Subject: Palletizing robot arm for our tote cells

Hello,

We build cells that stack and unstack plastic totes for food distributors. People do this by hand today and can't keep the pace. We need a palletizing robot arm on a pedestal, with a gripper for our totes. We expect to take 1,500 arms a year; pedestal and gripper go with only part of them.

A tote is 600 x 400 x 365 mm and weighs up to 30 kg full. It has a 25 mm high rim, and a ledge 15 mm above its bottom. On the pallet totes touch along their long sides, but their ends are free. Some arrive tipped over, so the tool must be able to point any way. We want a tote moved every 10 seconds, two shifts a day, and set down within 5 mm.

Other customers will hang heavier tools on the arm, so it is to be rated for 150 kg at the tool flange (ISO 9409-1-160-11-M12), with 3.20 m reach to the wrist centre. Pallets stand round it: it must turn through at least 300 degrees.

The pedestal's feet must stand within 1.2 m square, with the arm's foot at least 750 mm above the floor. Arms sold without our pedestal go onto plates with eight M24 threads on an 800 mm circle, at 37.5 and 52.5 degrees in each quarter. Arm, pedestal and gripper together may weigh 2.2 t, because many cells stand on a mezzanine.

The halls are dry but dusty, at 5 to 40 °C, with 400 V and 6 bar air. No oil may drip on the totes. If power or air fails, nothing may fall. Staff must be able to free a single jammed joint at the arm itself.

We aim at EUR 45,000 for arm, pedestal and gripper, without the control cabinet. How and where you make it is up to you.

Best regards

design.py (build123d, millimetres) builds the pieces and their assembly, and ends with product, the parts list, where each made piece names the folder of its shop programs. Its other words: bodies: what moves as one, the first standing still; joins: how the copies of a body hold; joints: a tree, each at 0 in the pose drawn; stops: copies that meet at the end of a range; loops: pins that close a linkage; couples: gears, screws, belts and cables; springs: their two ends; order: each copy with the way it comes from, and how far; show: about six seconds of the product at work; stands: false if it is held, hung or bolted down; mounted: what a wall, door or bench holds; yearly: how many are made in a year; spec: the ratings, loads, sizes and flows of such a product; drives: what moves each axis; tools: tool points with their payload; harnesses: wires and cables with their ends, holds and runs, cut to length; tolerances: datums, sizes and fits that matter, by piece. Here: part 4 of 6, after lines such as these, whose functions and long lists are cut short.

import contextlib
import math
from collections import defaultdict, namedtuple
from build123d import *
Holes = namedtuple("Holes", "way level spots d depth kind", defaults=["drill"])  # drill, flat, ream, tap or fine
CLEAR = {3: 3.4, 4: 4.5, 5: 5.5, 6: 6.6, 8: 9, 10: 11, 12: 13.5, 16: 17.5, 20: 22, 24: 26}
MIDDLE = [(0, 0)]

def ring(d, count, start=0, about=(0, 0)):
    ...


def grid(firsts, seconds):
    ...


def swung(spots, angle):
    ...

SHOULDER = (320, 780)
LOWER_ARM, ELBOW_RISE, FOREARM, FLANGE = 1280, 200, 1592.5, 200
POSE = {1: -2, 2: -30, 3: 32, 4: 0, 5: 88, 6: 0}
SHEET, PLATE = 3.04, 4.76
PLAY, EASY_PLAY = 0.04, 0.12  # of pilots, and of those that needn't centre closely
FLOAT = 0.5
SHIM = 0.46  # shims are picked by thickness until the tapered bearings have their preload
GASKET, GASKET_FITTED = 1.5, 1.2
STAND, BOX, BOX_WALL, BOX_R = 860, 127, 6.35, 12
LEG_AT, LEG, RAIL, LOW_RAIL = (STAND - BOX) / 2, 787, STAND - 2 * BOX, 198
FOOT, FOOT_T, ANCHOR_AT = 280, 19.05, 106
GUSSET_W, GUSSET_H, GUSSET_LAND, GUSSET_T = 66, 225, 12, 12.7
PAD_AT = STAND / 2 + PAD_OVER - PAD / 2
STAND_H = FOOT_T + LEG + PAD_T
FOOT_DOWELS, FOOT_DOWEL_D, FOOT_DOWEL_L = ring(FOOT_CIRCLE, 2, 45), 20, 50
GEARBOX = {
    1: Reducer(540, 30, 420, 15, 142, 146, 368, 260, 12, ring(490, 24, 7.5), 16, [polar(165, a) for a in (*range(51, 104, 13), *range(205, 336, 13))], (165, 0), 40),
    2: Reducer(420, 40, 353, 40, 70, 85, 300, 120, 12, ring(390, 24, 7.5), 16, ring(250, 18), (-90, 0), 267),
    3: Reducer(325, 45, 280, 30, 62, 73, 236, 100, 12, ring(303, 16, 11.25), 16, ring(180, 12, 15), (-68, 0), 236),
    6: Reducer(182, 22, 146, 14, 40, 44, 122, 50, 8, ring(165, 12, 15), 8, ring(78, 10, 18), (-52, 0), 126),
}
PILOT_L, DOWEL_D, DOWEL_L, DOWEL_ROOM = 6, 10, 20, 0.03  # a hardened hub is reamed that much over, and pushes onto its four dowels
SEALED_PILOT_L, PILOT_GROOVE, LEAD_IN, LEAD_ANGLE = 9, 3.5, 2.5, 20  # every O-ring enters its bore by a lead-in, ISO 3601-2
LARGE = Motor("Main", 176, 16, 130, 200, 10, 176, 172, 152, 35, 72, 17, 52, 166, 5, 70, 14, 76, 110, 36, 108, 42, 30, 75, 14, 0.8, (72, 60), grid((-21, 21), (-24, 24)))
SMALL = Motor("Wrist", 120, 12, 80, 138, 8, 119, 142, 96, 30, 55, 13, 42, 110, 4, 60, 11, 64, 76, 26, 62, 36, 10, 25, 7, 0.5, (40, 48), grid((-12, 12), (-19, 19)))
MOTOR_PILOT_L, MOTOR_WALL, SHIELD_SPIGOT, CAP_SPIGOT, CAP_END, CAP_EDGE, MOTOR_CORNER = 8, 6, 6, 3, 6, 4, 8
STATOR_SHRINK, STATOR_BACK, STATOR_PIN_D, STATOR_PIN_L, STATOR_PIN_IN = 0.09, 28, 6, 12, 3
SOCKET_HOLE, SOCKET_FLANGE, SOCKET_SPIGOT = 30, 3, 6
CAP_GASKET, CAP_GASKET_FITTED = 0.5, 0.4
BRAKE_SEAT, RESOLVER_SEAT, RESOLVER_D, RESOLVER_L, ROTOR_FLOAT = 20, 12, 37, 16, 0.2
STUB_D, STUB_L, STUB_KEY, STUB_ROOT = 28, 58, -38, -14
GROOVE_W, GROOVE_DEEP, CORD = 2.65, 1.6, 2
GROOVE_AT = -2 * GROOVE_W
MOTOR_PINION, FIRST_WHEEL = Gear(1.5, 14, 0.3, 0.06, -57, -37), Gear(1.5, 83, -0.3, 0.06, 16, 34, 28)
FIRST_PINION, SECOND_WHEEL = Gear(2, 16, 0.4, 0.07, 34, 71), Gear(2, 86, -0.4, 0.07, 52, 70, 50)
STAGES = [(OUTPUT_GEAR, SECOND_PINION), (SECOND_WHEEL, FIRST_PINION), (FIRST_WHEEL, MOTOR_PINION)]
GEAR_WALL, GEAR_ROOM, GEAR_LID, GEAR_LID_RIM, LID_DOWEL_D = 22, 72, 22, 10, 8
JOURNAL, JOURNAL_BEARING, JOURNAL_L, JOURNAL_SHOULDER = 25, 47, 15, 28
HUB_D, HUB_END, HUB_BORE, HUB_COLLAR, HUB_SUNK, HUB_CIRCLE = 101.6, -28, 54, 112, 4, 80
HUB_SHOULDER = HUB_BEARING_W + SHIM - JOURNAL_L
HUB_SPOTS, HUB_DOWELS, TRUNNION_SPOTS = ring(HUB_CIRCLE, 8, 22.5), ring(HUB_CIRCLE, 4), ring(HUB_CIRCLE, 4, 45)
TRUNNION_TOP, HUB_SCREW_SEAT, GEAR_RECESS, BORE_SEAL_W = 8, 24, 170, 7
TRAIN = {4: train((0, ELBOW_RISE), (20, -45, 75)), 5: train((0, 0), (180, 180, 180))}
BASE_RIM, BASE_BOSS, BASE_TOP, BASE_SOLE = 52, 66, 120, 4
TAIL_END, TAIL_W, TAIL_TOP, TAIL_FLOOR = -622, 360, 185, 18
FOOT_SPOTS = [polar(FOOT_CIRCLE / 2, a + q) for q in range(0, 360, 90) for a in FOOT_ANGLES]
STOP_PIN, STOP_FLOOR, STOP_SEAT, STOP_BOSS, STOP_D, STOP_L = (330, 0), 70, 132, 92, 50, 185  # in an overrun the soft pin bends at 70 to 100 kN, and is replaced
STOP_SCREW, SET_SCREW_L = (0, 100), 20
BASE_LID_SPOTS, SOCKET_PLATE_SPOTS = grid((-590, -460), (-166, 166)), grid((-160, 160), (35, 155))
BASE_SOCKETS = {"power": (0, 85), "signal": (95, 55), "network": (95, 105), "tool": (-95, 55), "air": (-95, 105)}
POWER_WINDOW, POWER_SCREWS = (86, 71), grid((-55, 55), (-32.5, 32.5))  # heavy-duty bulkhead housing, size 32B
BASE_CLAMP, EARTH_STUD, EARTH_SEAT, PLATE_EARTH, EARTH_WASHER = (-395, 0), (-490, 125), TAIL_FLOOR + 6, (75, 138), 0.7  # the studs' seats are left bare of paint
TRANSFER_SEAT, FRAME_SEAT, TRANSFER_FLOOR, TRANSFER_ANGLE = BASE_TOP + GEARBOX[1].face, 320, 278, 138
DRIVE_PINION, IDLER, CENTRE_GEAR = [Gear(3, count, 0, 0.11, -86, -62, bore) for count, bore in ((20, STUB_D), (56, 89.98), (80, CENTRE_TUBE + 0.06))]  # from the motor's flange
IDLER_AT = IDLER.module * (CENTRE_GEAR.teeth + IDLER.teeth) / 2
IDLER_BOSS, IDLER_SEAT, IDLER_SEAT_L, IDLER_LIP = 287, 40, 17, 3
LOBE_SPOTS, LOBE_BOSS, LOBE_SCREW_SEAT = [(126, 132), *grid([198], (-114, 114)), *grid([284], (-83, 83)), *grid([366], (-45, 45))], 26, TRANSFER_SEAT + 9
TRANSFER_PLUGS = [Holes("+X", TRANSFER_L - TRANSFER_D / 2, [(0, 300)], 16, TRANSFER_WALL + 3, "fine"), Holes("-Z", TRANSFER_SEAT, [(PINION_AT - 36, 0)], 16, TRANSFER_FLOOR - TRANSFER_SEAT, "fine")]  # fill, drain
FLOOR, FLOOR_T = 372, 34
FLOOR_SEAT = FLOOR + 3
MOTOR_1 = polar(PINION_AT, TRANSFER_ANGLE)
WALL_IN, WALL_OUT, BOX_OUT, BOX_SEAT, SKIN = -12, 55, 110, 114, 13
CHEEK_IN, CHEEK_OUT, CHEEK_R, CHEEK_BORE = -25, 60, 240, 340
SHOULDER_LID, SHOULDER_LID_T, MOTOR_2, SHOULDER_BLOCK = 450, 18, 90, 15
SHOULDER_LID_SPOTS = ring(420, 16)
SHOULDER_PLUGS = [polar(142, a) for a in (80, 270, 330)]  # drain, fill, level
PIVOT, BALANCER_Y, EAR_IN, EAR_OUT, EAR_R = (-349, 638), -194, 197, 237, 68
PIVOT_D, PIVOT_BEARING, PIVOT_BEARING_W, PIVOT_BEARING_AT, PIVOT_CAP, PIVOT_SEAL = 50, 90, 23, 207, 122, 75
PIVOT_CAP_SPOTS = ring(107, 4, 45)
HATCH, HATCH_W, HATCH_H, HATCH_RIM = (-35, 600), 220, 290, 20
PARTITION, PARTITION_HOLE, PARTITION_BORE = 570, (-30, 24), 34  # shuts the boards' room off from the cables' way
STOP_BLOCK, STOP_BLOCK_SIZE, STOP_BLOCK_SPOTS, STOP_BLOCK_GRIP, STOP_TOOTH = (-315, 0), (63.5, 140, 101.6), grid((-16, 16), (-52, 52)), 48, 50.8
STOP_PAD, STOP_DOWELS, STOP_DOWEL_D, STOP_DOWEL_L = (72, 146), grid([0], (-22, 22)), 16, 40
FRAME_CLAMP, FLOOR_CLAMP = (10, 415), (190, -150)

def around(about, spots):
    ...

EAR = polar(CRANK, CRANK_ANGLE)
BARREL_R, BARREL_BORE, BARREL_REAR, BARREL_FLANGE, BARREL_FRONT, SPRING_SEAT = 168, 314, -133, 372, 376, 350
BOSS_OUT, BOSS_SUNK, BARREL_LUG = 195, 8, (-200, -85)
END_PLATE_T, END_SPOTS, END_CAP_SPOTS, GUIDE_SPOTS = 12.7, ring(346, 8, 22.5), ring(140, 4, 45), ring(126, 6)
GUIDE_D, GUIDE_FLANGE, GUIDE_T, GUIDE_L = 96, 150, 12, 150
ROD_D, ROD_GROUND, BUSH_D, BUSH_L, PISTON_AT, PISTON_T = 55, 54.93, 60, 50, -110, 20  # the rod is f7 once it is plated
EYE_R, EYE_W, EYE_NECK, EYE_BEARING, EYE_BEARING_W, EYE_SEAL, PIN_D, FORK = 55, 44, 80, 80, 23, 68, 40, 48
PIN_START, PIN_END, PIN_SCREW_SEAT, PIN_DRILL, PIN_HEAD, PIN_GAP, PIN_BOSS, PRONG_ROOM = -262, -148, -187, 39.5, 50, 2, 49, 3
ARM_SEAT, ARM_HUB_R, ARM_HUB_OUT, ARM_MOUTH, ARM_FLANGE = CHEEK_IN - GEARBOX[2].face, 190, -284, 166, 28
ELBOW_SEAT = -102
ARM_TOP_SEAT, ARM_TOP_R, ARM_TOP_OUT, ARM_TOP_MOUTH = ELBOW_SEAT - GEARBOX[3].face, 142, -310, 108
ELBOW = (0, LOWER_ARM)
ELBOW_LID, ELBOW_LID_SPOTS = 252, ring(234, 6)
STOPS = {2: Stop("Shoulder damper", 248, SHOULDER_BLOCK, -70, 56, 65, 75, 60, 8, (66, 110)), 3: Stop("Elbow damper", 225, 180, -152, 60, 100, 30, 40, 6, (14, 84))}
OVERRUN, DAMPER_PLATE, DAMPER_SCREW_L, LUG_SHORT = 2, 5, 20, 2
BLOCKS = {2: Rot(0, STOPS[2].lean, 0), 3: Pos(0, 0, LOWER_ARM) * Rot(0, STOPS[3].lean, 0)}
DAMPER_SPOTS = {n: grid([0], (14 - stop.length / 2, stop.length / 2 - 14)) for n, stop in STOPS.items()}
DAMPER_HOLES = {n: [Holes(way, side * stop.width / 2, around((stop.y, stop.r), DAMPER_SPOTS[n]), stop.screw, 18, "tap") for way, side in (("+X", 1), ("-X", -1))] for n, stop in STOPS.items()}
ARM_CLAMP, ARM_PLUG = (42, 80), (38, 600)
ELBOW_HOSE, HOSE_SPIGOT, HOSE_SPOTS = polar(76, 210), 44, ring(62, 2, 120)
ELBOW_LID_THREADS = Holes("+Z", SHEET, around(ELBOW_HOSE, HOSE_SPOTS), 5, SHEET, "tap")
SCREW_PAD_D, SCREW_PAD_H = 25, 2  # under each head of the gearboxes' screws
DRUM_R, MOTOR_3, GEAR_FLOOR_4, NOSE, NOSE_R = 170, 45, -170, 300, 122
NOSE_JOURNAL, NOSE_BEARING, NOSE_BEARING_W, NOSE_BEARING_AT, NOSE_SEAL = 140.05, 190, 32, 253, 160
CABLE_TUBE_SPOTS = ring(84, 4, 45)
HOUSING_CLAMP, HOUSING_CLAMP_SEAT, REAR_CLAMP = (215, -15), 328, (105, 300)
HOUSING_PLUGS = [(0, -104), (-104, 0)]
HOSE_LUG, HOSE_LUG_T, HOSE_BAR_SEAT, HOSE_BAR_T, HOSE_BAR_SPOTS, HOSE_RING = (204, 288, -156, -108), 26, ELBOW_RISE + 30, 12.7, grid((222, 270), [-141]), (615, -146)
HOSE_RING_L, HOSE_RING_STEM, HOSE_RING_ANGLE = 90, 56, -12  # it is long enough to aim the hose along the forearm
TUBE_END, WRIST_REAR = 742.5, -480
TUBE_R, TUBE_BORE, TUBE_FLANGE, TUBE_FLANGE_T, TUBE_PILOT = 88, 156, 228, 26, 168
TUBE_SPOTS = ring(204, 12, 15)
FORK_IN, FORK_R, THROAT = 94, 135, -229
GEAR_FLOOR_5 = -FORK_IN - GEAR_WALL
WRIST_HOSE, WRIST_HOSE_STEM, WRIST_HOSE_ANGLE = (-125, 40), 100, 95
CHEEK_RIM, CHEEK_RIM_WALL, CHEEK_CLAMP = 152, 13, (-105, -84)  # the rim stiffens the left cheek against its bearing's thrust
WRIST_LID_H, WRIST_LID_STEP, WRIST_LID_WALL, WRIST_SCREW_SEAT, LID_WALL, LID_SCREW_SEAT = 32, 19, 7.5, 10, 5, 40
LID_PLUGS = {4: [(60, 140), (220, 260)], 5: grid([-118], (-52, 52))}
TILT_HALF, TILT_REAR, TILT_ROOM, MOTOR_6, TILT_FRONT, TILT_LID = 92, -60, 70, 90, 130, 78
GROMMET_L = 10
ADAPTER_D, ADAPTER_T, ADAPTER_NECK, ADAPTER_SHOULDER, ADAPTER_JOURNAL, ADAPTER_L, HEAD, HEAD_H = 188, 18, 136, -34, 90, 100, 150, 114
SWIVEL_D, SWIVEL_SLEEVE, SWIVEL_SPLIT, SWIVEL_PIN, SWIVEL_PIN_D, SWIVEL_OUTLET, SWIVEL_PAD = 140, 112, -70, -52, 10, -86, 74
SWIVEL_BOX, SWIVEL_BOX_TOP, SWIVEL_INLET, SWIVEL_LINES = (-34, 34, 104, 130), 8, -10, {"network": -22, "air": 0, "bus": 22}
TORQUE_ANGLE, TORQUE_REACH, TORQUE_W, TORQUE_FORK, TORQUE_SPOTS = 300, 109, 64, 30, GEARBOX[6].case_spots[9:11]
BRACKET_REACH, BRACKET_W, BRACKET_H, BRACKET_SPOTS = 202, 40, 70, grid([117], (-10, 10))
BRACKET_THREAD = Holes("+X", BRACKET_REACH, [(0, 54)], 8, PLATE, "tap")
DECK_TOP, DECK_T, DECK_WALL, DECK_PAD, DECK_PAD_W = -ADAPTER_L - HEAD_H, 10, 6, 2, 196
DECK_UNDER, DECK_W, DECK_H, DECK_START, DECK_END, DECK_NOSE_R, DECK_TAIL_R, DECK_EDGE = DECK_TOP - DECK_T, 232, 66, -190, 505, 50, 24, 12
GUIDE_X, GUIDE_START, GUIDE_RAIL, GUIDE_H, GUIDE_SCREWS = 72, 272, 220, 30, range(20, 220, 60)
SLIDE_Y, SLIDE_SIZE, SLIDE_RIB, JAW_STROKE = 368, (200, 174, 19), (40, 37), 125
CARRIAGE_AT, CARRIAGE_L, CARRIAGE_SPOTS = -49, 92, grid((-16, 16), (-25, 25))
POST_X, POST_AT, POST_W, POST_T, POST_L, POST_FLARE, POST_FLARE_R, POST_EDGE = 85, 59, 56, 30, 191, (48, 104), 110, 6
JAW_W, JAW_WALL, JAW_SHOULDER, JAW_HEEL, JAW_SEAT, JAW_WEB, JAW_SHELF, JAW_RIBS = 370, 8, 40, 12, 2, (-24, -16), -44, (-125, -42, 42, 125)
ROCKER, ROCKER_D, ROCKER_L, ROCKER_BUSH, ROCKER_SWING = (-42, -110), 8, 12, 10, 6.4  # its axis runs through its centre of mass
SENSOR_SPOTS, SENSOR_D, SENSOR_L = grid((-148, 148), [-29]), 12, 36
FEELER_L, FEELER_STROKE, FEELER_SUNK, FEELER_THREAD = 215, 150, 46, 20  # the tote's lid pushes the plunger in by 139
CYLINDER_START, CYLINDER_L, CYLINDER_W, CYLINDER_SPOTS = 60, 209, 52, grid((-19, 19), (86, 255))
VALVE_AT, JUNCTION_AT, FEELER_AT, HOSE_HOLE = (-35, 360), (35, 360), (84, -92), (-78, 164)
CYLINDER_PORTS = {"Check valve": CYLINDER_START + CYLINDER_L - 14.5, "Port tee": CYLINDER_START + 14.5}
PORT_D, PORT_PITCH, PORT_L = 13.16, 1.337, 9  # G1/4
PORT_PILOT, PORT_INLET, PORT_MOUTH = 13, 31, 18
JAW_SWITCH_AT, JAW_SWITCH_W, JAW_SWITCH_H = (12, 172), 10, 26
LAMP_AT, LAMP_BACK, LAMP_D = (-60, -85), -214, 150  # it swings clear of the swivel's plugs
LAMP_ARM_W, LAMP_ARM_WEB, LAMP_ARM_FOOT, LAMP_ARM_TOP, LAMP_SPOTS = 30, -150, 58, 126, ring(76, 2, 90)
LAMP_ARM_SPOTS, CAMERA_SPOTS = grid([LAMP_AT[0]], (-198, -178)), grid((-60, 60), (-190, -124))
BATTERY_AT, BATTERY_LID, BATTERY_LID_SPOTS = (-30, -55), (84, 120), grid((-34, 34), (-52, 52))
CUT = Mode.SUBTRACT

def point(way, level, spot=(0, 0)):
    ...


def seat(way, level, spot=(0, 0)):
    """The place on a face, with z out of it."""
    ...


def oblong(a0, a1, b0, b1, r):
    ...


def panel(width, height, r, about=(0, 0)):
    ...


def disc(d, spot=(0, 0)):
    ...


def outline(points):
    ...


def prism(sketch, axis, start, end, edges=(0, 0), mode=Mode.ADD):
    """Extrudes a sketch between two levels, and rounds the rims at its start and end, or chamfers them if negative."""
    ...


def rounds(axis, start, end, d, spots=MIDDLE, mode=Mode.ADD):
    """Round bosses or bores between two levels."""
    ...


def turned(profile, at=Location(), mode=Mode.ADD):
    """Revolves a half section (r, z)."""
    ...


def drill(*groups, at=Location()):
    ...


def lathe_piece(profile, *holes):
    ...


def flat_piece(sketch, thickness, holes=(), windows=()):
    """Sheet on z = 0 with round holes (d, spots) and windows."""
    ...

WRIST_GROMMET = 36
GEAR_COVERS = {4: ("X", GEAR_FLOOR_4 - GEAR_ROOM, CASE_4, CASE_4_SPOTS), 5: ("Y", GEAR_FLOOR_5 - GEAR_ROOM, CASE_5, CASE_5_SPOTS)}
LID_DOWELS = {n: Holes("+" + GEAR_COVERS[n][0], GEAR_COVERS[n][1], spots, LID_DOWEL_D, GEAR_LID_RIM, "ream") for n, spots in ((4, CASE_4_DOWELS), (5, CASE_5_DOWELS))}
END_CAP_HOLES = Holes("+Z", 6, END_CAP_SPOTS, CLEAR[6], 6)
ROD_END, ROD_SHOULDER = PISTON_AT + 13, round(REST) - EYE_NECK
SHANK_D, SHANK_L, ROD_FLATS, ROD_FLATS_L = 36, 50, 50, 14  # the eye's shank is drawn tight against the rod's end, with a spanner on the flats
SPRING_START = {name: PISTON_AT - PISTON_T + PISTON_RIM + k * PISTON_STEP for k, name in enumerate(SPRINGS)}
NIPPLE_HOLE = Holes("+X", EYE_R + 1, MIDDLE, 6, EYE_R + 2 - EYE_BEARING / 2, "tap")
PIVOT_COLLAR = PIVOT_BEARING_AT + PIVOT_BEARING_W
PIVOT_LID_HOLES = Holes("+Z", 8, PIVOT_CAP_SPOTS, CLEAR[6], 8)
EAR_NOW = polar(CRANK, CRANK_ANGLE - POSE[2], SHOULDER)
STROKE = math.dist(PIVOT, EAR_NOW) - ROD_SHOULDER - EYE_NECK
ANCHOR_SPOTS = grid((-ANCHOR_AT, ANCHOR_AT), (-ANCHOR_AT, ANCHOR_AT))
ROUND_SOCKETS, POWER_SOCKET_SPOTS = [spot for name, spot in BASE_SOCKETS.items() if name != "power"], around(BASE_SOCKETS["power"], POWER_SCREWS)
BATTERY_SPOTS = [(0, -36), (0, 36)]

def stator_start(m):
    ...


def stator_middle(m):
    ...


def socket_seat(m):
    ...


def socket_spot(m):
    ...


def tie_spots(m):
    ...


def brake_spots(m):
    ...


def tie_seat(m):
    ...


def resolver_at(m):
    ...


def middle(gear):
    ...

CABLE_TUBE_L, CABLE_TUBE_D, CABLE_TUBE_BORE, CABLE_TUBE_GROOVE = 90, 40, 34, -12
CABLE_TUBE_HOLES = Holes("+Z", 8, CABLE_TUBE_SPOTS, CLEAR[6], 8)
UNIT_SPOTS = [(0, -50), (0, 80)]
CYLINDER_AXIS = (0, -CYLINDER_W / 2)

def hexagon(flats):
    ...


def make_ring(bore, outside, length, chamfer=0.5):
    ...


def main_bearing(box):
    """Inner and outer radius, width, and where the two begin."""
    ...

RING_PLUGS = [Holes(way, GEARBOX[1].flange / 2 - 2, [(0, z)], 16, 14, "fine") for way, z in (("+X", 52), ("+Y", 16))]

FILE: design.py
def make_stator(m):
    start, end, bore = stator_start(m), m.length - STATOR_BACK, m.rotor / 2 + 1
    coil, stack = m.stator / 2 - 7, (m.stator + STATOR_SHRINK) / 2
    pins = [Holes(way, side * (m.stator / 2 + 1), [(0, stator_middle(m))], STATOR_PIN_D, STATOR_PIN_IN + 1, "flat") for way, side in (("+Y", 1), ("-Y", -1))]
    return lathe_piece([(bore, start), (bore + 2, start), (bore + 2, start - 8, 3), (coil, start - 8, 3), (coil, start), (stack, start, -0.6), (stack, end), (coil, end), (coil, end + 9, 3), (bore + 2, end + 9, 3),
                        (bore + 2, end), (bore, end)], *pins)


def make_rotor(m):
    return make_ring(m.core - 0.04, m.rotor, m.length - STATOR_BACK - stator_start(m))


def make_brake(m):
    return lathe_piece([(19, 0), (m.brake / 2, 0), (m.brake / 2, m.brake_l, -1), (19, m.brake_l), (19, 9.2), (m.brake / 2 - 10, 9.2), (m.brake / 2 - 10, 3.8), (19, 3.8)], Holes("+Z", m.brake_l, brake_spots(m), CLEAR[4], m.brake_l))


def make_brake_disc(m):
    return lathe_piece([(BRAKE_SEAT / 2, 1, -0.6), (16, 1), (16, 4), (m.brake / 2 - 11, 4), (m.brake / 2 - 11, 9), (16, 9), (16, m.brake_l - 2), (BRAKE_SEAT / 2, m.brake_l - 2)])


SOCKET_L, SOCKET_THREAD = 20, 9
ANGLE_SOCKET, ANGLE_MOUTH = (40, 28, 22), 14.5
SEALED_SOCKET, SEALED_MOUTH = (54, 28, 32), 19
MOUTHS = {"Motor socket": (-14, 24), "Sealed socket": (-14, 14), "Angle socket": (-11, 8.5)}  # across a motor's socket: power, signals
MOTOR_SOCKETS = {1: "Motor socket", 2: "Motor socket", 3: "Motor socket", 4: "Sealed socket", 5: "Angle socket", 6: "Angle socket"}  # motors 5 and 6 are shut in


def make_round_socket():
    return lathe_piece([(0, -SOCKET_THREAD), (10, -SOCKET_THREAD, -0.6), (10, 0), (14, 0), (14, 5), (11.5, 5), (11.5, SOCKET_L), (0, SOCKET_L)])


def make_motor_socket(m, name):
    """Power and signals have a chamber each. The leads are drawn out of the cap and joined to it before its flange is screwed down."""
    with BuildPart() as socket:
        rounds("Z", -SOCKET_SPIGOT, 0, SOCKET_HOLE - 0.2)
        prism(panel(*m.socket, 4), "Z", 0, SOCKET_FLANGE)
        if name == "Motor socket":
            for x, d in zip(MOUTHS[name], (40, 17)):
                prism(disc(d, (x, 0)), "Z", SOCKET_FLANGE, SOCKET_L, (0, -1))
        elif name == "Sealed socket":
            (width, length, height), foot = SEALED_SOCKET, m.socket[0] / 2 - 4
            prism(outline([(-foot, SOCKET_FLANGE), (foot, SOCKET_FLANGE), (width / 2, 11, 8), (width / 2, height, 12), (-width / 2, height, 12), (-width / 2, 11, 8)]), "Y", -length / 2, length / 2)
        else:
            prism(panel(*ANGLE_SOCKET[:2], 2), "Z", SOCKET_FLANGE, ANGLE_SOCKET[2], (0, 0.5))
        rounds("Z", 0, SOCKET_FLANGE, CLEAR[4], m.socket_spots, CUT)
    return socket.part


def make_power_socket():
    width, height = POWER_WINDOW
    with BuildPart() as socket:
        prism(panel(124, 90, 4), "Z", 0, 5)
        prism(panel(width - 2, height - 2, 3), "Z", -12, 28)
        prism(panel(width - 8, height - 8, 2), "Z", 14, 28, mode=CUT)
        rounds("Z", 0, 5, CLEAR[5], POWER_SCREWS, CUT)
    return socket.part


def make_air_union():
    with BuildPart() as union:
        turned([(3, -16), (8, -16), (8, -SOCKET_THREAD), (10, -SOCKET_THREAD), (10, 0), (8, 0), (8, 22, -1), (3, 22)])
        prism(hexagon(24) - disc(6), "Z", 0, 7)
    return union.part


def make_clamp(bore, height, length=22):
    """A hinged, lined ring on a stem; the cable runs along x."""
    with BuildPart() as clamp:
        turned([(0, -11), (4, -11), (4, 0), (10, 0), (10, 4), (7, 4), (7, height), (0, height)])
        prism(disc(bore + 14, (0, height)), "X", -length / 2, length / 2, (2, 2))
        rounds("X", -length / 2, length / 2, bore, [(0, height)], CUT)
    return clamp.part


def make_grommet(bore, outside, length):
    return lathe_piece([(bore / 2, -length, -1), (outside / 2, -length, -0.5), (outside / 2, 0), (outside / 2 + 4, 0), (outside / 2 + 4, 4, 2), (bore / 2, 4, 2)])


def make_hose_flange():
    return lathe_piece([(19, -14, -1), (HOSE_SPIGOT / 2 - 1, -14), (HOSE_SPIGOT / 2 - 1, 0), (38, 0), (38, 6, -1), (19, 6, 5)], Holes("+Z", 6, HOSE_SPOTS, CLEAR[5], 6))


def unit(sketch, height, *holes):
    """The case of a bought unit, standing on z = 0."""
    with BuildPart() as case:
        prism(sketch, "Z", 0, height, (0, 1.5))
        if holes:
            drill(*holes)
    return case.part


BATTERY_THREADS, UNIT_THREADS, LAMP_THREADS = Holes("-Z", 0, BATTERY_SPOTS, 4, 8, "tap"), Holes("-Z", 0, UNIT_SPOTS, 6, 13, "tap"), Holes("-Z", 0, LAMP_SPOTS, 6, 13, "tap")
RAIL_THREADS = Holes("+Z", 0, [(0, y) for y in GUIDE_SCREWS], 6, 12, "tap")
CARRIAGE_THREADS, CYLINDER_THREADS = Holes("-Z", -GUIDE_H, CARRIAGE_SPOTS, 5, 6.5, "tap"), Holes("+Z", 0, CYLINDER_SPOTS, 8, 12, "tap")
PORT_HOLES = Holes("-X", -CYLINDER_W / 2, grid(CYLINDER_PORTS.values(), CYLINDER_AXIS[1:]), PORT_D, PORT_L + 3, "flat")
UNIT_W, UNIT_START, UNIT_END, UNIT_H, BATTERY_H = 58, -70, 95, 62, 22


def make_battery():
    return unit(panel(52, 86, 6), BATTERY_H, BATTERY_THREADS)


def make_deck_unit():
    return unit(oblong(-UNIT_W / 2, UNIT_W / 2, UNIT_START, UNIT_END, 4), UNIT_H, UNIT_THREADS)


SWIVEL_THREADS = Holes("+Z", SWIVEL_BOX_TOP, swung(BRACKET_SPOTS, 90), 6, 14, "tap")
SWIVEL_GRUBS = [Holes(way, side * SWIVEL_D / 2, [(0, SWIVEL_OUTLET)], 10, (SWIVEL_D - ADAPTER_JOURNAL) / 2 + 1, "tap") for way, side in (("+X", 1), ("-Y", -1))]


def make_swivel_housing():
    """With its brushes, seals and bearings, which aren't drawn"""
    x0, x1, near, far = SWIVEL_BOX
    top, bottom = ADAPTER_SHOULDER - 3, SWIVEL_SPLIT
    with BuildPart() as housing:
        prism(disc(SWIVEL_D), "Z", bottom, top, (-1, -1))
        prism(outline([(0, bottom + 2), (far, bottom + 2, 20), (far, SWIVEL_BOX_TOP), (near, SWIVEL_BOX_TOP), (near, top - 2, 4), (0, top - 2)]), "X", x0, x1)
        turned([(0, 0), (SWIVEL_PIN_D / 2, 0), (SWIVEL_PIN_D / 2, TORQUE_REACH + 2, -1), (0, TORQUE_REACH + 2)], Rot(0, 0, 90 - TORQUE_ANGLE) * seat("+X", 0, (0, SWIVEL_PIN)))
        rounds("Z", bottom, top, SWIVEL_SLEEVE, mode=CUT)
        drill(SWIVEL_THREADS)
    return housing.part


def make_swivel_hub():
    bore, sleeve_r, foot, collar, lip = ADAPTER_JOURNAL / 2, SWIVEL_SLEEVE / 2 - 0.03, FLOAT - ADAPTER_L, SWIVEL_SPLIT - 0.03, ADAPTER_SHOULDER - 2.97
    with BuildPart() as hub:
        turned([(bore, foot, -1), (SWIVEL_D / 2, foot, -1), (SWIVEL_D / 2, collar, -1), (sleeve_r, collar), (sleeve_r, lip), (sleeve_r + 5, lip), (sleeve_r + 5, ADAPTER_SHOULDER), (bore, ADAPTER_SHOULDER, -2)])
        prism(panel(SWIVEL_BOX[1] - SWIVEL_BOX[0], 22, 4, (0, SWIVEL_OUTLET)), "Y", sleeve_r, SWIVEL_PAD)
        drill(*SWIVEL_GRUBS)
    return hub.part


def make_rocker_screw():
    """ISO 7379, from its shoulder's end."""
    with BuildPart() as screw:
        turned([(0, -11), (3, -11, -0.4), (3, 0), (ROCKER_D / 2 - 0.02, 0), (ROCKER_D / 2 - 0.02, ROCKER_L), (6.5, ROCKER_L), (6.5, ROCKER_L + 5.5, -0.6), (0, ROCKER_L + 5.5)])
        prism(hexagon(4), "Z", ROCKER_L + 2, ROCKER_L + 5.5, mode=CUT)
    return screw.part


def make_tote_sensor():
    with BuildPart() as sensor:
        turned([(0, -SENSOR_L), (SENSOR_D / 2, -SENSOR_L, -1), (SENSOR_D / 2, 0), (8, 0), (8, 18, 2), (0, 18)])
        prism(hexagon(17), "Z", 0, 12)
    return sensor.part


def make_ring_lamp():
    return lathe_piece([(26, 0), (LAMP_D / 2, 0), (LAMP_D / 2, 26, 8), (26, 26, 8)], LAMP_THREADS)


CAMERA_L = 330


def make_camera():
    """From the head block's face along -x."""
    height = DECK_TOP + HEAD_H / 2
    with BuildPart() as camera:
        prism(panel(140, 100, 8, (0, height)), "X", -8, 0)
        prism(panel(98, 96, 22, (0, height)), "X", -8, -CAMERA_L, (0, 20))
        rounds("Z", height - 50, height - 45, 44, [(-110, 0), (-275, 0)], CUT)
        rounds("X", -8, 0, CLEAR[6], CAMERA_SPOTS, CUT)
    return camera.part


def make_feeler():
    top = FEELER_STROKE + 6 - FEELER_SUNK
    with BuildPart() as feeler:
        turned([(3.03, -70), (7, -70, -2), (7, -FEELER_THREAD), (8, -FEELER_THREAD), (8, 0), (12, 0), (12, 30), (7, 30), (7, top + 3, -1), (0, top + 3), (0, top), (5, top), (5, -FEELER_SUNK), (3.03, -FEELER_SUNK)])
        rounds("Y", 8, 13, 10, [(0, 20)])
    return feeler.part


def make_feeler_plunger():
    return lathe_piece([(0, -FEELER_L), (3, -FEELER_L, 2), (3, -FEELER_SUNK), (4.97, -FEELER_SUNK), (4.97, 6 - FEELER_SUNK), (0, 6 - FEELER_SUNK)])


def make_feeler_nut():
    return flat_piece(hexagon(24), 8, [(16, MIDDLE)])


def rail_section(gap=0):
    half = [(10 + gap, 0), (10 + gap, -7 - gap), (7 + gap, -9.5), (10 + gap, -12 + gap), (10 + gap, -17.5 - gap)]
    return outline(half + [(-a, b) for a, b in reversed(half)])


def make_guide_rail():
    with BuildPart() as rail:
        prism(rail_section(), "Y", 0, GUIDE_RAIL)
        drill(RAIL_THREADS)
    return rail.part


def make_carriage():
    with BuildPart() as carriage:
        prism(oblong(-22, 22, -GUIDE_H, -4, 1), "Y", -CARRIAGE_L / 2, CARRIAGE_L / 2)
        prism(rail_section(0.03), "Y", -CARRIAGE_L / 2, CARRIAGE_L / 2, mode=CUT)
        drill(CARRIAGE_THREADS)
    return carriage.part


CYLINDER_BORE, PISTON_FACE, CYLINDER_PISTON = 40, CYLINDER_START + 54, 26


def make_cylinder():
    with BuildPart() as cylinder:
        prism(oblong(-CYLINDER_W / 2, CYLINDER_W / 2, CYLINDER_AXIS[1] - CYLINDER_W / 2, 0, 3), "Y", CYLINDER_START, CYLINDER_START + CYLINDER_L)
        rounds("Y", PISTON_FACE - CYLINDER_PISTON, PISTON_FACE + JAW_STROKE, CYLINDER_BORE, [CYLINDER_AXIS], CUT)
        rounds("Y", PISTON_FACE, CYLINDER_START + CYLINDER_L, 16.06, [CYLINDER_AXIS], CUT)
        prism(panel(JAW_SWITCH_W, JAW_SWITCH_W, 2, JAW_SWITCH_AT), "Z", 0, JAW_SWITCH_H, (0, 1))  # its piston sensor, which stands up through the deck
        drill(CYLINDER_THREADS, PORT_HOLES)
    return cylinder.part


def make_port_fitting():
    """A banjo with push-in mouths for the line and the pilot hose."""
    with BuildPart() as fitting:
        turned([(0, -PORT_L), (PORT_D / 2, -PORT_L, -0.6), (PORT_D / 2, 0), (11, 0), (11, 40, -1), (0, 40)])
        prism(hexagon(17), "Z", 40, 46)
        rounds("X", 0, PORT_MOUTH, 13, grid([0], (PORT_PILOT, PORT_INLET)))
    return fitting.part


ROD_NOSE = SLIDE_Y - SLIDE_SIZE[1] / 2 - PISTON_FACE


def make_cylinder_rod():
    r = CYLINDER_BORE / 2 - 0.03
    return lathe_piece([(0, -CYLINDER_PISTON), (r, -CYLINDER_PISTON), (r, 0), (8, 0), (8, ROD_NOSE), (7, ROD_NOSE), (7, ROD_NOSE + 21, -1), (0, ROD_NOSE + 21)])


# ================================================================ where the links stand
BASE = Pos(0, 0, STAND_H)
FRAME = BASE * Rot(0, 0, POSE[1])
TRANSFER = FRAME * Rot(0, 0, TRANSFER_ANGLE)
ARM = FRAME * Pos(point("Y", 0, SHOULDER)) * Rot(0, POSE[2], 0)
HOUSING = ARM * Pos(0, 0, LOWER_ARM) * Rot(0, POSE[3], 0)
TUBE = HOUSING * Pos(0, 0, ELBOW_RISE) * Rot(POSE[4], 0, 0)
WRIST = TUBE * Pos(FOREARM, 0, 0)
TILT = WRIST * Rot(0, POSE[5], 0)
TOOL = TILT * Rot(POSE[6], 0, 0)
GRIPPER = TOOL * Pos(FLANGE, 0, 0) * Rot(0, -90, 0)
SWIVEL = TILT * Pos(FLANGE, 0, 0) * Rot(0, -90, 0)
HOSE_BRACKET = SWIVEL * Pos(0, 0, SWIVEL_BOX_TOP) * Rot(0, 0, 90)
SLIDE = GRIPPER * Pos(0, SLIDE_Y, DECK_UNDER - GUIDE_H - SLIDE_SIZE[2])
JAW = SLIDE * Pos(0, POST_AT, -POST_L)
SENSORS = [JAW * seat("-Y", JAW_WEB[0], spot) for spot in SENSOR_SPOTS]
FEELER = GRIPPER * seat("+Z", DECK_TOP, FEELER_AT)
PORTS = {name: GRIPPER * Pos(0, 0, DECK_UNDER) * seat(PORT_HOLES.way, PORT_HOLES.level, spot) * Rot(0, 0, turn) for name, spot, turn in zip(CYLINDER_PORTS, PORT_HOLES.spots, (180, 0))}
JAW_SWITCH = GRIPPER * seat("+Z", DECK_UNDER, JAW_SWITCH_AT)
BALANCER = FRAME * Pos(point("Y", BALANCER_Y, PIVOT)) * Rot(0, math.degrees(math.atan2(EAR_NOW[0] - PIVOT[0], EAR_NOW[1] - PIVOT[1])), 0)
PULL = BALANCER * Pos(0, 0, STROKE)
EYE = PULL * seat("-Y", 0, (0, ROD_SHOULDER + EYE_NECK)) * Rot(0, 0, 90)
LID = FRAME * seat("-Y", BOX_SEAT + GASKET_FITTED + SHEET, HATCH)
BATTERY = LID * Pos(*BATTERY_AT, -GASKET_FITTED)
EARTHS = {"earth": BASE * seat("+Z", EARTH_SEAT, EARTH_STUD), "plate earth": BASE * seat("+X", TAIL_END, PLATE_EARTH)}
HOSE_FLANGE = ARM * seat("-Y", ARM_TOP_OUT - SHEET, ELBOW) * Pos(ELBOW_HOSE)
MOTORS = {  # size, the body that carries it, its place; the socket lies toward its x
    1: (LARGE, "frame", FRAME * seat("+Z", FLOOR_SEAT, MOTOR_1)),
    2: (LARGE, "frame", FRAME * seat("+Y", MOTOR_2, SHOULDER) * Rot(0, 0, 90)),
    3: (LARGE, "arm housing", HOUSING * seat("+Y", MOTOR_3)),
    4: (SMALL, "arm housing", HOUSING * seat("+X", GEAR_FLOOR_4 + GEAR_WALL, TRAIN[4][3]) * Rot(0, 0, 90)),
    5: (SMALL, "forearm", WRIST * seat("+Y", -FORK_IN, TRAIN[5][3]) * Rot(0, 0, -90)),
    6: (SMALL, "tilt", TILT * seat("-X", MOTOR_6)),
}
TRAINS = {4: (HOUSING, "-X", GEAR_FLOOR_4, "arm housing", TUBE * seat("-X", GEAR_FLOOR_4), "forearm"), 5: (WRIST, "-Y", GEAR_FLOOR_5, "forearm", TILT * seat("-Y", GEAR_FLOOR_5), "tilt")}


def up(z):
    return Pos(0, 0, z)


def where(frame, *xyz):
    return [round(v, 3) for v in (frame * Pos(*xyz)).position] if xyz else [round(v, 3) for v in frame.position]


def toward(frame, *xyz):
    return [round(v, 6) for v in ((frame * Pos(*(xyz or (0, 0, 1)))).position - frame.position).normalized()]


def facing(at, other):
    """The place, turned about its z until its x points to the other."""
    offset = (at.inverse() * other).position
    return at * Rot(0, 0, math.degrees(math.atan2(offset.Y, offset.X)))


def engaged(at, gear, centre, other):
    """The place of another gear at that centre, turned so that its teeth engage."""
    offset = (at.inverse() * centre).position
    bearing = math.degrees(math.atan2(offset.Y, offset.X))
    return at * Pos(offset) * Rot(0, 0, bearing + 180 + (180 + bearing * gear.teeth) / other.teeth)


def meshed(n):
    """The places of output gear, second shaft, first shaft and motor pinion."""
    frame, way, floor, _, output, _ = TRAINS[n]
    places = [output]
    for (wheel, pinion), spot in zip(STAGES, TRAIN[n][1:]):
        places.append(engaged(places[-1], wheel, frame * seat(way, floor, spot), pinion))
    return places


IDLER_PLACE = engaged(MOTORS[1][2], DRIVE_PINION, TRANSFER * Pos(IDLER_AT, 0, FLOOR_SEAT), IDLER)
CENTRE_PLACE = engaged(IDLER_PLACE, IDLER, FRAME * up(FLOOR_SEAT), CENTRE_GEAR)


# ================================================================ the copies, in the order in which they are fitted
PLACES, BODIES, JOINS, ORDER, NAMED = defaultdict(list), defaultdict(list, base=[]), [], [], {}
BENCH = [ORDER]


def copies(piece, body, *places):
    names = [f"{piece}-{len(PLACES[piece]) + k + 1}" for k in range(len(places))]
    PLACES[piece] += places
    BODIES[body] += names
    return names


def put(names, way, travel):
    BENCH[-1].append({"put": names, "from": way, "travel": travel})


def fit(piece, body, *places, side=1, way=None, travel=60, join=None):
    """Copies that come in along their own z, from that side; join is (other copy, how)."""
    names = copies(piece, body, *places)
    put(names, way or toward(places[0], 0, 0, side), travel)
    JOINS.extend([name, *join] for name in names if join)
    return names[0]


def screws(d, length, body, frame, way, level, spots, extra=0, at_a_time=24):
    for k in range(0, len(spots), at_a_time):
        fit(f"Screw M{d}x{length}", body, *[frame * seat(way, level, spot) for spot in spots[k:k + at_a_time]], travel=length + 5 + extra)


@contextlib.contextmanager
def bench(name):
    BENCH.append([])
    yield
    ORDER.append({"group": name, "steps": BENCH.pop()})


def fit_bearing(kind, at, inner, outer, side=1, travel=40):
    """inner, outer: the body of each ring, and the copy that it is pressed to, if any."""
    names = copies(f"Bearing {kind} inner", inner[0], at) + copies(f"Bearing {kind} outer", outer[0], at)
    put(names, toward(at, 0, 0, side), travel)
    JOINS.extend([name, mate[1], "press"] for name, mate in zip(names, (inner, outer)) if len(mate) > 1)
    return names


def fit_gearbox(n, case_body, case_at, output_body, output_at):
    box, name = GEARBOX[n], f"Gearbox {n}"
    parts = copies(f"{name} case", case_body, case_at) + copies(f"{name} carrier", output_body, output_at) + copies(f"{name} seal", case_body, case_at * up(box.nose - 9))
    if n == 1:
        parts += copies(f"{name} input gear", "centre gear", CENTRE_PLACE) + copies(f"{name} O-ring", output_body, FRAME * up(FRAME_SEAT - GROOVE_AT + GROOVE_W / 2))
        parts += copies(f"{name} pilot O-ring", output_body, output_at * up(box.face + PILOT_GROOVE + GROOVE_W / 2))
    else:
        parts += copies(f"{name} O-ring", case_body, case_at * up(GROOVE_AT + GROOVE_W / 2))
    put(parts + copies(f"{name} main bearing", case_body, *[case_at * up(z) for z in main_bearing(box)[3]]), toward(case_at), 170)
    screws(box.screw, {1: 55, 6: 35}.get(n, 70), case_body, case_at, "+Z", box.flange_t, [spot for spot in box.case_spots if spot not in TORQUE_SPOTS], 60 * (n == 1))


def fit_motor(n):
    m, body, at = MOTORS[n]
    rotor, size = f"rotor {n}", m.name
    shaft_at = meshed(n)[3] * up(-GEAR_WALL) * Rot(180, 0, 0) if n in TRAINS else at
    brake_at = up(m.length + m.shield + CAP_SPIGOT)
    kind = "6207" if m is LARGE else "6006"
    with bench(f"rotor {n}"):
        shaft = NAMED["shaft", n] = fit(f"{size} motor shaft", rotor, shaft_at)
        fit(f"{size} rotor", rotor, at * up(stator_start(m)), travel=220, join=(shaft, "press"))
        fit_bearing(kind, at * up(MOTOR_WALL), (rotor, shaft), (body,), -1, 90)
        fit_bearing(kind, at * up(m.length - SHIELD_SPIGOT), (rotor, shaft), (body,), 1, 100)
    with bench(f"motor {n}"):
        housing = fit(f"{size} motor housing", body, at)
        NAMED["stator", n] = fit(f"{size} stator", body, at, travel=m.length, join=(housing, "press"))
        for way, side in (("+Y", 1), ("-Y", -1)):
            fit("Stator pin", body, at * seat(way, side * (m.stator / 2 - STATOR_PIN_IN), (0, stator_middle(m))), travel=25, join=(housing, "press"))
        put([f"@rotor {n}"], toward(at), m.length + 70)
        fit(f"{size} motor seal", body, at * up(1 - MOTOR_PILOT_L), side=-1, travel=70, join=(housing, "press"))
        fit(f"{size} motor shield", body, at * up(m.length), travel=100)
        brake = copies(f"{size} brake", body, at * brake_at) + copies(f"{size} brake disc", rotor, at * brake_at)
        put(brake, toward(at), 80)
        screws(4, m.brake_l + 9, body, at * brake_at, "+Z", m.brake_l, brake_spots(m))
        resolver = copies("Resolver stator", body, at * up(resolver_at(m))) + copies("Resolver rotor", rotor, at * up(resolver_at(m)))
        put(resolver, toward(at), 30)
        fit(f"{size} cap gasket", body, at * up(m.length + m.shield - CAP_GASKET_FITTED), travel=80)
        cap = fit(f"{size} motor cap", body, at * up(m.length + m.shield), travel=80, join=(resolver[0], "glue"))
        JOINS.extend([[brake[1], shaft, "press"], [resolver[1], shaft, "glue"]])
        screws(m.tie, m.tie_l, body, at, "+Z", m.length + m.shield + tie_seat(m), tie_spots(m), 30)
        socket_at = at * up(m.length + m.shield) * seat("+X", socket_seat(m), socket_spot(m)) * Rot(0, 0, 180 * (n in (5, 6)))
        NAMED["socket", n] = fit(MOTOR_SOCKETS[n], body, socket_at, travel=20), socket_at
        screws(4, 10, body, socket_at, "+Z", SOCKET_FLANGE, m.socket_spots, 10)
        NAMED["brake", n], NAMED["resolver", n], NAMED["cap", n] = brake[0], resolver[0], cap
        fit(f"{size} motor O-ring", body, at * up(GROOVE_AT + GROOVE_W / 2), side=-1, travel=70)
        if m is LARGE:
            fit("Key", rotor, at * Pos(STUB_D / 2, 0, STUB_KEY), way=toward(at, 1, 0, 0), travel=20)
        if n in GEARBOX:
            fit("Drive pinion" if n == 1 else f"Gearbox {n} input gear", rotor, at, side=-1, join=(shaft, "press" if m is LARGE else "glue"))
    put([f"@motor {n}"], toward(at), {1: 440, 4: 70, 5: 300, 6: 240}.get(n, 160))
    screws(m.screw, {1: 40, 2: 35, 3: 30, 4: 30, 5: 30, 6: 25}[n], body, at, "+Z", m.flange_t, ring(m.circle, 4, 45))
    if n == 4:  # its screws come from above, and then along the motor
        BENCH[-1][-1] = {"put": BENCH[-1][-1]["put"], "path": [[round(280 * v, 3) for v in toward(at, *way)] for way in ((0, 0, 1), (1, 0, 0))]}


def fit_hub_bearing(at, inner, body, housing):
    fit("Hub seal", body, at * up(-GEAR_WALL), travel=90, join=(housing, "press"))
    fit_bearing("LL420549", at * up(-JOURNAL_L), (inner,), (body, housing), travel=90)
    fit("Hub shim", inner, at * up(HUB_SHOULDER - SHIM), travel=90)

def fit_train(n, housing, driven):
    frame, way, floor, body, _, output_body = TRAINS[n]
    output, second, first, _ = meshed(n)
    lower, upper = up(-JOURNAL_L), seat("-Z", GEAR_ROOM + JOURNAL_L)
    fit("Bearing 32005 outer", body, first * lower, travel=90)
    # The output gear overhangs the second shaft's lower cone: this one is warmed and laid in its cup, and takes the shaft without a press
    cone, _ = fit_bearing("32005", second * lower, (f"second shaft {n}",), (body,), travel=90)
    fit("Dowel", output_body, *[output * seat("+Z", HUB_END - DOWEL_L / 2, spot) for spot in HUB_DOWELS], travel=110, join=(driven, "press"))
    gears = [fit("Output gear", output_body, output, travel=100)]
    screws(10, 70, output_body, output, "+Z", HUB_SCREW_SEAT, HUB_SPOTS, 30)
    if n == 5:  # keeps the oil from motor 6
        fit("Sealing cap", output_body, output * up(HUB_SCREW_SEAT - BORE_SEAL_W - 1), join=(gears[0], "press"))
    else:
        fit("Tube seal", output_body, output * up(HUB_SCREW_SEAT - BORE_SEAL_W - 1), join=(gears[0], "press"))
    for name, at, wheel in (("First", first, FIRST_WHEEL), ("Second", second, SECOND_WHEEL)):
        shaft_body = f"{name.lower()} shaft {n}"
        with bench(shaft_body):
            shaft = fit(f"{name} pinion shaft", shaft_body, at)
            if wheel is FIRST_WHEEL:
                fit("Key", shaft_body, at * Pos(wheel.bore / 2, 0, middle(wheel)), way=toward(at, 1, 0, 0), travel=20)
            gears += [shaft, fit(f"{name} wheel", shaft_body, at, side=-1 if wheel is FIRST_WHEEL else 1, join=(shaft, "press"))]
            for journal in (upper, lower) if wheel is FIRST_WHEEL else (upper,):
                fit("Bearing 32005 inner", shaft_body, at * journal, side=-1, travel=30, join=(shaft, "press"))
    with bench(f"shafts {n}"):  # meshed, and lowered in together
        put([f"@second shaft {n}"], toward(second), 90)
        put([f"@first shaft {n}"], toward(facing(second, first), 1, 0, 0), 90)
    put([f"@shafts {n}"], toward(second), 90)
    JOINS.append([shaft, cone, "press"])
    fit("Bearing 32005 outer", body, first * upper, second * upper, side=-1, travel=40)
    fit("Shaft shim", body, *[at * up(GEAR_ROOM + JOURNAL_L) for at in (first, second)])
    NAMED["gears", n] = gears
    face = floor - GEAR_ROOM
    dowel, pin = [frame * seat(way, face + DOWEL_L / 2, spot) for spot in LID_DOWELS[n].spots]
    fit("Cover dowel", body, dowel, travel=25, join=(housing, "press"))
    fit("Cover diamond pin", body, facing(pin, dowel), travel=25, join=(housing, "press"))
    fit(f"Gear cover {n}", body, frame, way=toward(output))
    screws(8, 25, body, frame, way, face - GEAR_LID_RIM, GEAR_COVERS[n][3])
    fit("Oil plug", body, *[frame * seat(way, face - GEAR_LID, spot) for spot in LID_PLUGS[n]], travel=20)


# name: bore, height of the stem, body, place
CLAMPS = {
    "Base clamp": (31, 30, "base", BASE * seat("+Z", TAIL_FLOOR, BASE_CLAMP)),
    "Frame clamp": (31, 80, "frame", FRAME * seat("-Y", BOX_OUT - SKIN, FRAME_CLAMP) * Rot(0, 0, 90)),
    "Floor clamp": (30, 80, "frame", FRAME * seat("+Z", FLOOR, FLOOR_CLAMP) * Rot(0, 0, -75)),
    "Arm clamp": (30, 82, "lower arm", ARM * seat("-Y", ARM_SEAT - ARM_FLANGE + SCREW_PAD_H, ARM_CLAMP) * Rot(0, 0, 85)),
    "Housing clamp": (26, 36, "arm housing", HOUSING * seat("+Z", HOUSING_CLAMP_SEAT, HOUSING_CLAMP) * Rot(0, 0, 90)),
    "Rear clamp": (17, 55, "arm housing", HOUSING * seat("-X", GEAR_FLOOR_4 - GEAR_ROOM - GEAR_LID, REAR_CLAMP) * Rot(0, 0, 136)),
    "Forearm hose ring": (46, HOSE_RING_STEM, "arm housing", HOUSING * seat("-Z", HOSE_BAR_SEAT, HOSE_RING) * Rot(0, 0, HOSE_RING_ANGLE)),
    "Cheek clamp": (12, 18, "forearm", WRIST * seat("+Y", -GEAR_FLOOR_5, CHEEK_CLAMP)),
    "Wrist hose holder": (38, WRIST_HOSE_STEM, "forearm", WRIST * seat("+Y", CHEEK_RIM) * Pos(*WRIST_HOSE, WRIST_LID_H) * Rot(0, 0, WRIST_HOSE_ANGLE)),
    "Tool clamp": (16, 24, "tilt", HOSE_BRACKET * seat("+X", BRACKET_REACH, BRACKET_THREAD.spots[0]) * Rot(0, 0, 90)),
}
# name: bore, seat, length, body, place
GROMMETS = {
    "Partition grommet": (23, PARTITION_BORE, GROMMET_L, "frame", FRAME * seat("+Z", PARTITION, PARTITION_HOLE)),
    "Elbow grommet": (26, 56, GROMMET_L, "lower arm", ARM * seat("-Y", ARM_TOP_OUT - SHEET, ELBOW)),
    "Wrist grommet": (17, WRIST_GROMMET, GROMMET_L, "forearm", WRIST * seat("-X", WRIST_REAR + PILOT_L + 1)),
    "Deck grommet": (24, 32, 7, "tool", GRIPPER * seat("+Z", DECK_TOP, HOSE_HOLE)),
}


def make_elbow_cover():
    return flat_piece(disc(ELBOW_LID), SHEET, [(CLEAR[6], ELBOW_LID_SPOTS), (GROMMETS["Elbow grommet"][1], MIDDLE), (HOSE_SPIGOT, [ELBOW_HOSE]), (ELBOW_LID_THREADS.d, ELBOW_LID_THREADS.spots)])


def fit_clamp(name, travel=20):
    fit(name, *CLAMPS[name][2:], travel=travel)


def fit_grommet(name, holder):
    fit(name, *GROMMETS[name][3:], travel=20, join=(holder, "press"))  # its rear lip, which catches behind the wall, is left off


def build_pedestal():
    quarters = [Rot(0, 0, a) for a in range(0, 360, 90)]
    legs, top_rails = [], []
    for turn in quarters:
        foot = fit("Foot plate", "base", turn * Pos(LEG_AT, LEG_AT))
        legs.append(fit("Leg", "base", turn * Pos(LEG_AT, LEG_AT, FOOT_T), join=(foot, "weld")))
        for angle in (0, 90):
            at = turn * Pos(LEG_AT, LEG_AT) * Rot(0, 0, angle) * seat("-Y", GUSSET_T / 2, (BOX / 2, FOOT_T))
            JOINS.append([fit("Gusset", "base", at, way=toward(at, 1, 1, 0), join=(foot, "weld")), legs[-1], "weld"])
    for k, turn in enumerate(quarters):
        for piece, height in (("Low rail", LOW_RAIL), ("Rail", FOOT_T + LEG - BOX / 2)):
            rail = fit(piece, "base", turn * seat("+X", -RAIL / 2, (LEG_AT, height)), way=toward(turn, 0, 1, 0), travel=220, join=(legs[k], "weld"))
            JOINS.append([rail, legs[(k + 1) % 4], "weld"])
        top_rails.append(rail)
    for k, turn in enumerate(quarters):
        pad = fit("Top pad", "base", turn * Pos(PAD_AT, PAD_AT, FOOT_T + LEG), join=(legs[k], "weld"))
        JOINS.extend([pad, rail, "weld"] for rail in (top_rails[k - 1], top_rails[k]))
    for turn in quarters:
        for spot in around((LEG_AT, LEG_AT), ANCHOR_SPOTS):
            fit("Anchor", "base", turn * seat("+Z", FOOT_T, spot), travel=30)


def fit_earth(name):
    fit("Earth washer", "base", EARTHS[name], travel=20)
    NAMED[name] = fit("Screw M6x12", "base", EARTHS[name] * up(EARTH_WASHER), travel=20)


def build_base():
    for piece, spot, pad in zip(("Foot dowel", "Foot diamond pin"), FOOT_DOWELS, ("Top pad-1", "Top pad-3")):
        fit(piece, "base", facing(BASE * seat("+Z", -FOOT_DOWEL_L / 2, spot), BASE), join=(pad, "press"))
    fit("Base", "base", BASE)
    fit("Foot washer", "base", *[BASE * seat("+Z", BASE_BOSS, spot) for spot in FOOT_SPOTS])
    fit("Foot bolt", "base", *[BASE * seat("+Z", BASE_BOSS + 4, spot) for spot in FOOT_SPOTS], travel=120)
    BENCH[-1].append({"put": copies("Base clamp", *CLAMPS["Base clamp"][2:]), "path": [[0, 0, 14], [-110, 0, 0], [0, 0, 200]]})
    plate = TAIL_END - PLATE
    fit_earth("earth")
    with bench("socket plate"):
        fit("Socket plate", "base", BASE * seat("+X", plate), side=-1)
        fit_earth("plate earth")
    put(["@socket plate"], [-1, 0, 0], 60)
    screws(6, 16, "base", BASE, "-X", plate, SOCKET_PLATE_SPOTS)
    for piece, name in (("Power socket", "power"), ("Signal socket", "signal"), ("Network socket", "network"), ("Tool socket", "tool"), ("Air union", "air")):
        fit(piece, "base", BASE * seat("-X", plate, BASE_SOCKETS[name]))
    screws(5, 16, "base", BASE, "-X", plate - 5, POWER_SOCKET_SPOTS)
    case = BASE * up(BASE_TOP) * Rot(0, 0, 15)  # its oil plug stands clear of the stop pin
    fit_gearbox(1, "base", case, "frame", FRAME * up(BASE_TOP))
    for plug in RING_PLUGS:
        fit("Oil plug", "base", case * seat(plug.way, plug.level, plug.spots[0]), travel=14)
    fit("Stop pin", "base", BASE * seat("+Z", STOP_FLOOR, STOP_PIN), travel=80)
    fit("Set screw", "base", BASE * seat("+X", STOP_PIN[0] + (STOP_D - PLAY) / 2 + SET_SCREW_L, STOP_SCREW), travel=25)


def build_transfer_case():
    fit("Diamond pin", "frame", FRAME * seat("+Z", TRANSFER_SEAT - DOWEL_L / 2, GEARBOX[1].dowel), join=("Gearbox 1 carrier-1", "press"))
    case, boss = "Transfer case-1", TRANSFER * Pos(IDLER_AT, 0, IDLER_BOSS)
    with bench("idler"):
        fit("Idler", "idler", IDLER_PLACE)
        inner, _ = fit_bearing("4210", boss, ("frame",), ("idler", "Idler-1"), -1)
        JOINS.append([fit("Idler pin", "frame", boss, join=(inner, "press")), case, "press"])
    with bench("transfer case"):
        fit("Transfer case", "frame", TRANSFER)
        put(["@idler"], [0, 0, 1], 60)
        for plug in TRANSFER_PLUGS:
            fit("Oil plug", "frame", TRANSFER * seat(plug.way, plug.level, plug.spots[0]), travel=20)
        fit("Diamond pin", "frame", FRAME * seat("+Z", FRAME_SEAT - DOWEL_L / 2, GEARBOX[1].dowel), join=(case, "press"))


def build_frame():
    with bench("frame"):
        fit("Frame", "frame", FRAME)
        put(["@transfer case"], [0, 0, -1], 60)
        screws(8, 60, "frame", TRANSFER, "-Z", LOBE_SCREW_SEAT, LOBE_SPOTS, 10)
        at = FRAME * seat("-Z", FRAME_SEAT, STOP_BLOCK)
        fit("Stop dowel", "frame", *[at * seat("+Z", -STOP_DOWEL_L / 2, spot) for spot in STOP_DOWELS], join=("Frame-1", "press"))
        fit("Stop block", "frame", at)
        screws(12, 70, "frame", at, "+Z", STOP_BLOCK_GRIP, STOP_BLOCK_SPOTS, 60)
    put(["@frame"], [0, 0, 1], 150)
    screws(16, 140, "frame", FRAME, "+Z", FLOOR_SEAT, GEARBOX[1].out_spots)
    fit_clamp("Frame clamp", 150)
    fit_clamp("Floor clamp")
    fit_gearbox(2, "frame", FRAME * seat("-Y", CHEEK_IN, SHOULDER), "lower arm", ARM * seat("-Y", CHEEK_IN))
    at = FRAME * seat("+Y", CHEEK_OUT, SHOULDER)
    with bench("shoulder cover"):
        fit("Shoulder cover", "frame", at)
        fit("Shoulder O-ring", "frame", at * up(GROOVE_AT + GROOVE_W / 2), side=-1)
    put(["@shoulder cover"], toward(at), 60)
    screws(10, 35, "frame", at, "+Z", SHOULDER_LID_T, SHOULDER_LID_SPOTS)
    fit("Oil plug", "frame", *[at * seat("+Z", SHOULDER_LID_T, spot) for spot in SHOULDER_PLUGS], travel=20)


def build_lower_arm():
    fit("Diamond pin", "lower arm", ARM * seat("-Y", ARM_SEAT + DOWEL_L / 2, GEARBOX[2].dowel), join=("Gearbox 2 carrier-1", "press"))
    with bench("lower arm"):
        fit("Lower arm", "lower arm", ARM)
        for n, stop in STOPS.items():
            for holes in DAMPER_HOLES[n]:
                at = ARM * BLOCKS[n] * seat(holes.way, holes.level, (stop.y, stop.r))
                fit(stop.name, "lower arm", at, travel=25)
                screws(stop.screw, DAMPER_SCREW_L, "lower arm", at, "+Z", DAMPER_PLATE, DAMPER_SPOTS[n], stop.thick)
    put(["@lower arm"], toward(ARM, 0, -1, 0), 300)
    screws(16, 50, "lower arm", ARM, "-Y", ARM_SEAT - ARM_FLANGE, GEARBOX[2].out_spots, 150)
    fit_clamp("Arm clamp", 170)


def build_balancer():
    with bench("piston"):
        fit("Piston rod", "piston", PULL)
        fit("Piston", "piston", PULL, side=-1)
        screws(20, 60, "piston", PULL, "-Z", PISTON_AT - PISTON_T, MIDDLE)
    with bench("eye"):
        fit("Rod eye", "piston", EYE)
        fit_bearing("22208", EYE * up(-EYE_BEARING_W / 2), ("lower arm",), ("piston", "Rod eye-1"))
        fit("Eye ring", "piston", EYE * up(EYE_BEARING_W / 2), join=("Rod eye-1", "press"))
        fit("Grease nipple", "piston", EYE * seat("+X", NIPPLE_HOLE.level), travel=15)
        for turn, holder in ((0, "Eye ring-1"), (180, "Rod eye-1")):
            fit("Eye seal", "piston", EYE * Rot(turn, 0, 0) * up(EYE_W / 2 - 9), join=(holder, "press"))
            fit("Eye spacer", "lower arm", EYE * Rot(turn, 0, 0) * up(EYE_BEARING_W / 2))
    with bench("balancer"):
        fit("Balancer housing", "balancer", BALANCER)
        nose = BALANCER * up(BARREL_FRONT)
        fit("Rod guide", "balancer", nose, travel=GUIDE_L)
        screws(8, 25, "balancer", nose, "+Z", GUIDE_T, GUIDE_SPOTS)
        fit("Rod bush", "balancer", nose * up(GUIDE_T - BUSH_L), join=("Rod guide-1", "press"))
        fit("Rod bush", "balancer", nose * up(GUIDE_T - GUIDE_L), side=-1, travel=430, join=("Rod guide-1", "press"))
        for name, start in SPRING_START.items():
            fit(name, "balancer", PULL * up(start), side=-1, travel=500)
        put(["@piston"], toward(BALANCER, 0, 0, -1), 620)  # a press, then a jack through the end plate, holds the springs until the eye is pinned
        plate = BALANCER * seat("-Z", BARREL_REAR)
        fit("End plate", "balancer", plate)
        screws(10, 30, "balancer", plate, "+Z", END_PLATE_T, END_SPOTS)
        put(["@eye"], toward(BALANCER), SHANK_L + 20)
    put(["@balancer"], toward(BALANCER, 0, 0, -1), 700)
    pin = ARM * seat("-Y", PIN_START, EAR)
    fit("Eye pin", "lower arm", pin, travel=140)
    screws(16, 70, "lower arm", ARM, "-Y", PIN_SCREW_SEAT, [EAR], 90)
    for way in ("+Y", "-Y"):
        at = BALANCER * seat(way, 0)
        fit("Pivot seal", "frame", at * up(EAR_IN), join=("Frame-1", "press"))
        fit("Pivot spacer", "balancer", at * up(BOSS_OUT))
        fit_bearing("22210", at * up(PIVOT_BEARING_AT), ("balancer",), ("frame",))
        fit("Pivot shaft", "balancer", at)
        screws(16, 70, "balancer", at, "+Z", PIVOT_COLLAR + 8, MIDDLE)
        cap = FRAME * seat(way, BALANCER_Y, PIVOT) * up(EAR_OUT)
        fit("Pivot cap", "frame", cap)
        screws(6, 20, "frame", cap, "+Z", PIVOT_LID_HOLES.level, PIVOT_CAP_SPOTS)
    fit("End cap", "balancer", plate * up(END_PLATE_T))
    screws(6, 16, "balancer", plate, "+Z", END_PLATE_T + END_CAP_HOLES.level, END_CAP_SPOTS)


def build_upper_arm():
    along = TUBE * seat("+X", 0)
    with bench("tube"):
        fit("Forearm tube", "forearm", along)
        fit("Nose seal", "arm housing", along * up(NOSE - 13), side=-1, travel=460, join=("Arm housing-1", "press"))
        fit_bearing("32928", along * up(NOSE_BEARING_AT), ("forearm", "Forearm tube-1"), ("arm housing",), -1, 450)
    with bench("upper arm"):
        fit("Arm housing", "arm housing", HOUSING)
        fit_gearbox(3, "arm housing", HOUSING * seat("-Y", ELBOW_SEAT), "lower arm", ARM * seat("-Y", ELBOW_SEAT, ELBOW))
        fit("Diamond pin", "lower arm", ARM * seat("-Y", ARM_TOP_SEAT + DOWEL_L / 2, around(ELBOW, [GEARBOX[3].dowel])[0]), join=("Gearbox 3 carrier-1", "press"))
        fit("Oil plug", "arm housing", *[HOUSING * seat("+Y", MOTOR_3, spot) for spot in HOUSING_PLUGS], travel=20)
        put(["@tube"], toward(along), 470)
        fit_hub_bearing(TRAINS[4][4], "forearm", "arm housing", "Arm housing-1")
        fit_train(4, "Arm housing-1", "Forearm tube-1")
        mouth = HOUSING * seat("-X", GEAR_FLOOR_4 - GEAR_ROOM - GEAR_LID, TRAIN[4][0])
        with bench("cable tube"):
            fit("Cable tube", "arm housing", mouth)
            fit("Tube O-ring", "arm housing", mouth * up(CABLE_TUBE_GROOVE + GROOVE_W / 2), side=-1)
        put(["@cable tube"], toward(mouth), CABLE_TUBE_L + 10)
        screws(6, 20, "arm housing", mouth, "+Z", CABLE_TUBE_HOLES.level, CABLE_TUBE_SPOTS)
    put(["@upper arm"], toward(ARM, 0, 1, 0), 200)
    screws(16, 50, "lower arm", ARM, "-Y", ARM_TOP_SEAT - ARM_FLANGE, around(ELBOW, GEARBOX[3].out_spots), 110)
    at = ARM * seat("-Y", ARM_TOP_OUT, ELBOW)
    fit("Elbow cover", "lower arm", at)
    screws(6, 16, "lower arm", at, "+Z", SHEET, ELBOW_LID_SPOTS)
    fit_grommet("Elbow grommet", "Elbow cover-1")
    fit("Hose flange", "lower arm", HOSE_FLANGE, travel=20)
    screws(5, 10, "lower arm", HOSE_FLANGE, "+Z", 6, HOSE_SPOTS)
    fit("Hose bar", "arm housing", HOUSING * up(HOSE_BAR_SEAT))
    screws(10, 35, "arm housing", HOUSING, "+Z", HOSE_BAR_SEAT + HOSE_BAR_T, HOSE_BAR_SPOTS)
    fit("Extender", "forearm", along * up(TUBE_END))
    screws(12, 50, "forearm", along, "-Z", TUBE_END - TUBE_FLANGE_T, TUBE_SPOTS, at_a_time=3)
    for name in ("Housing clamp", "Rear clamp", "Forearm hose ring"):
        fit_clamp(name)
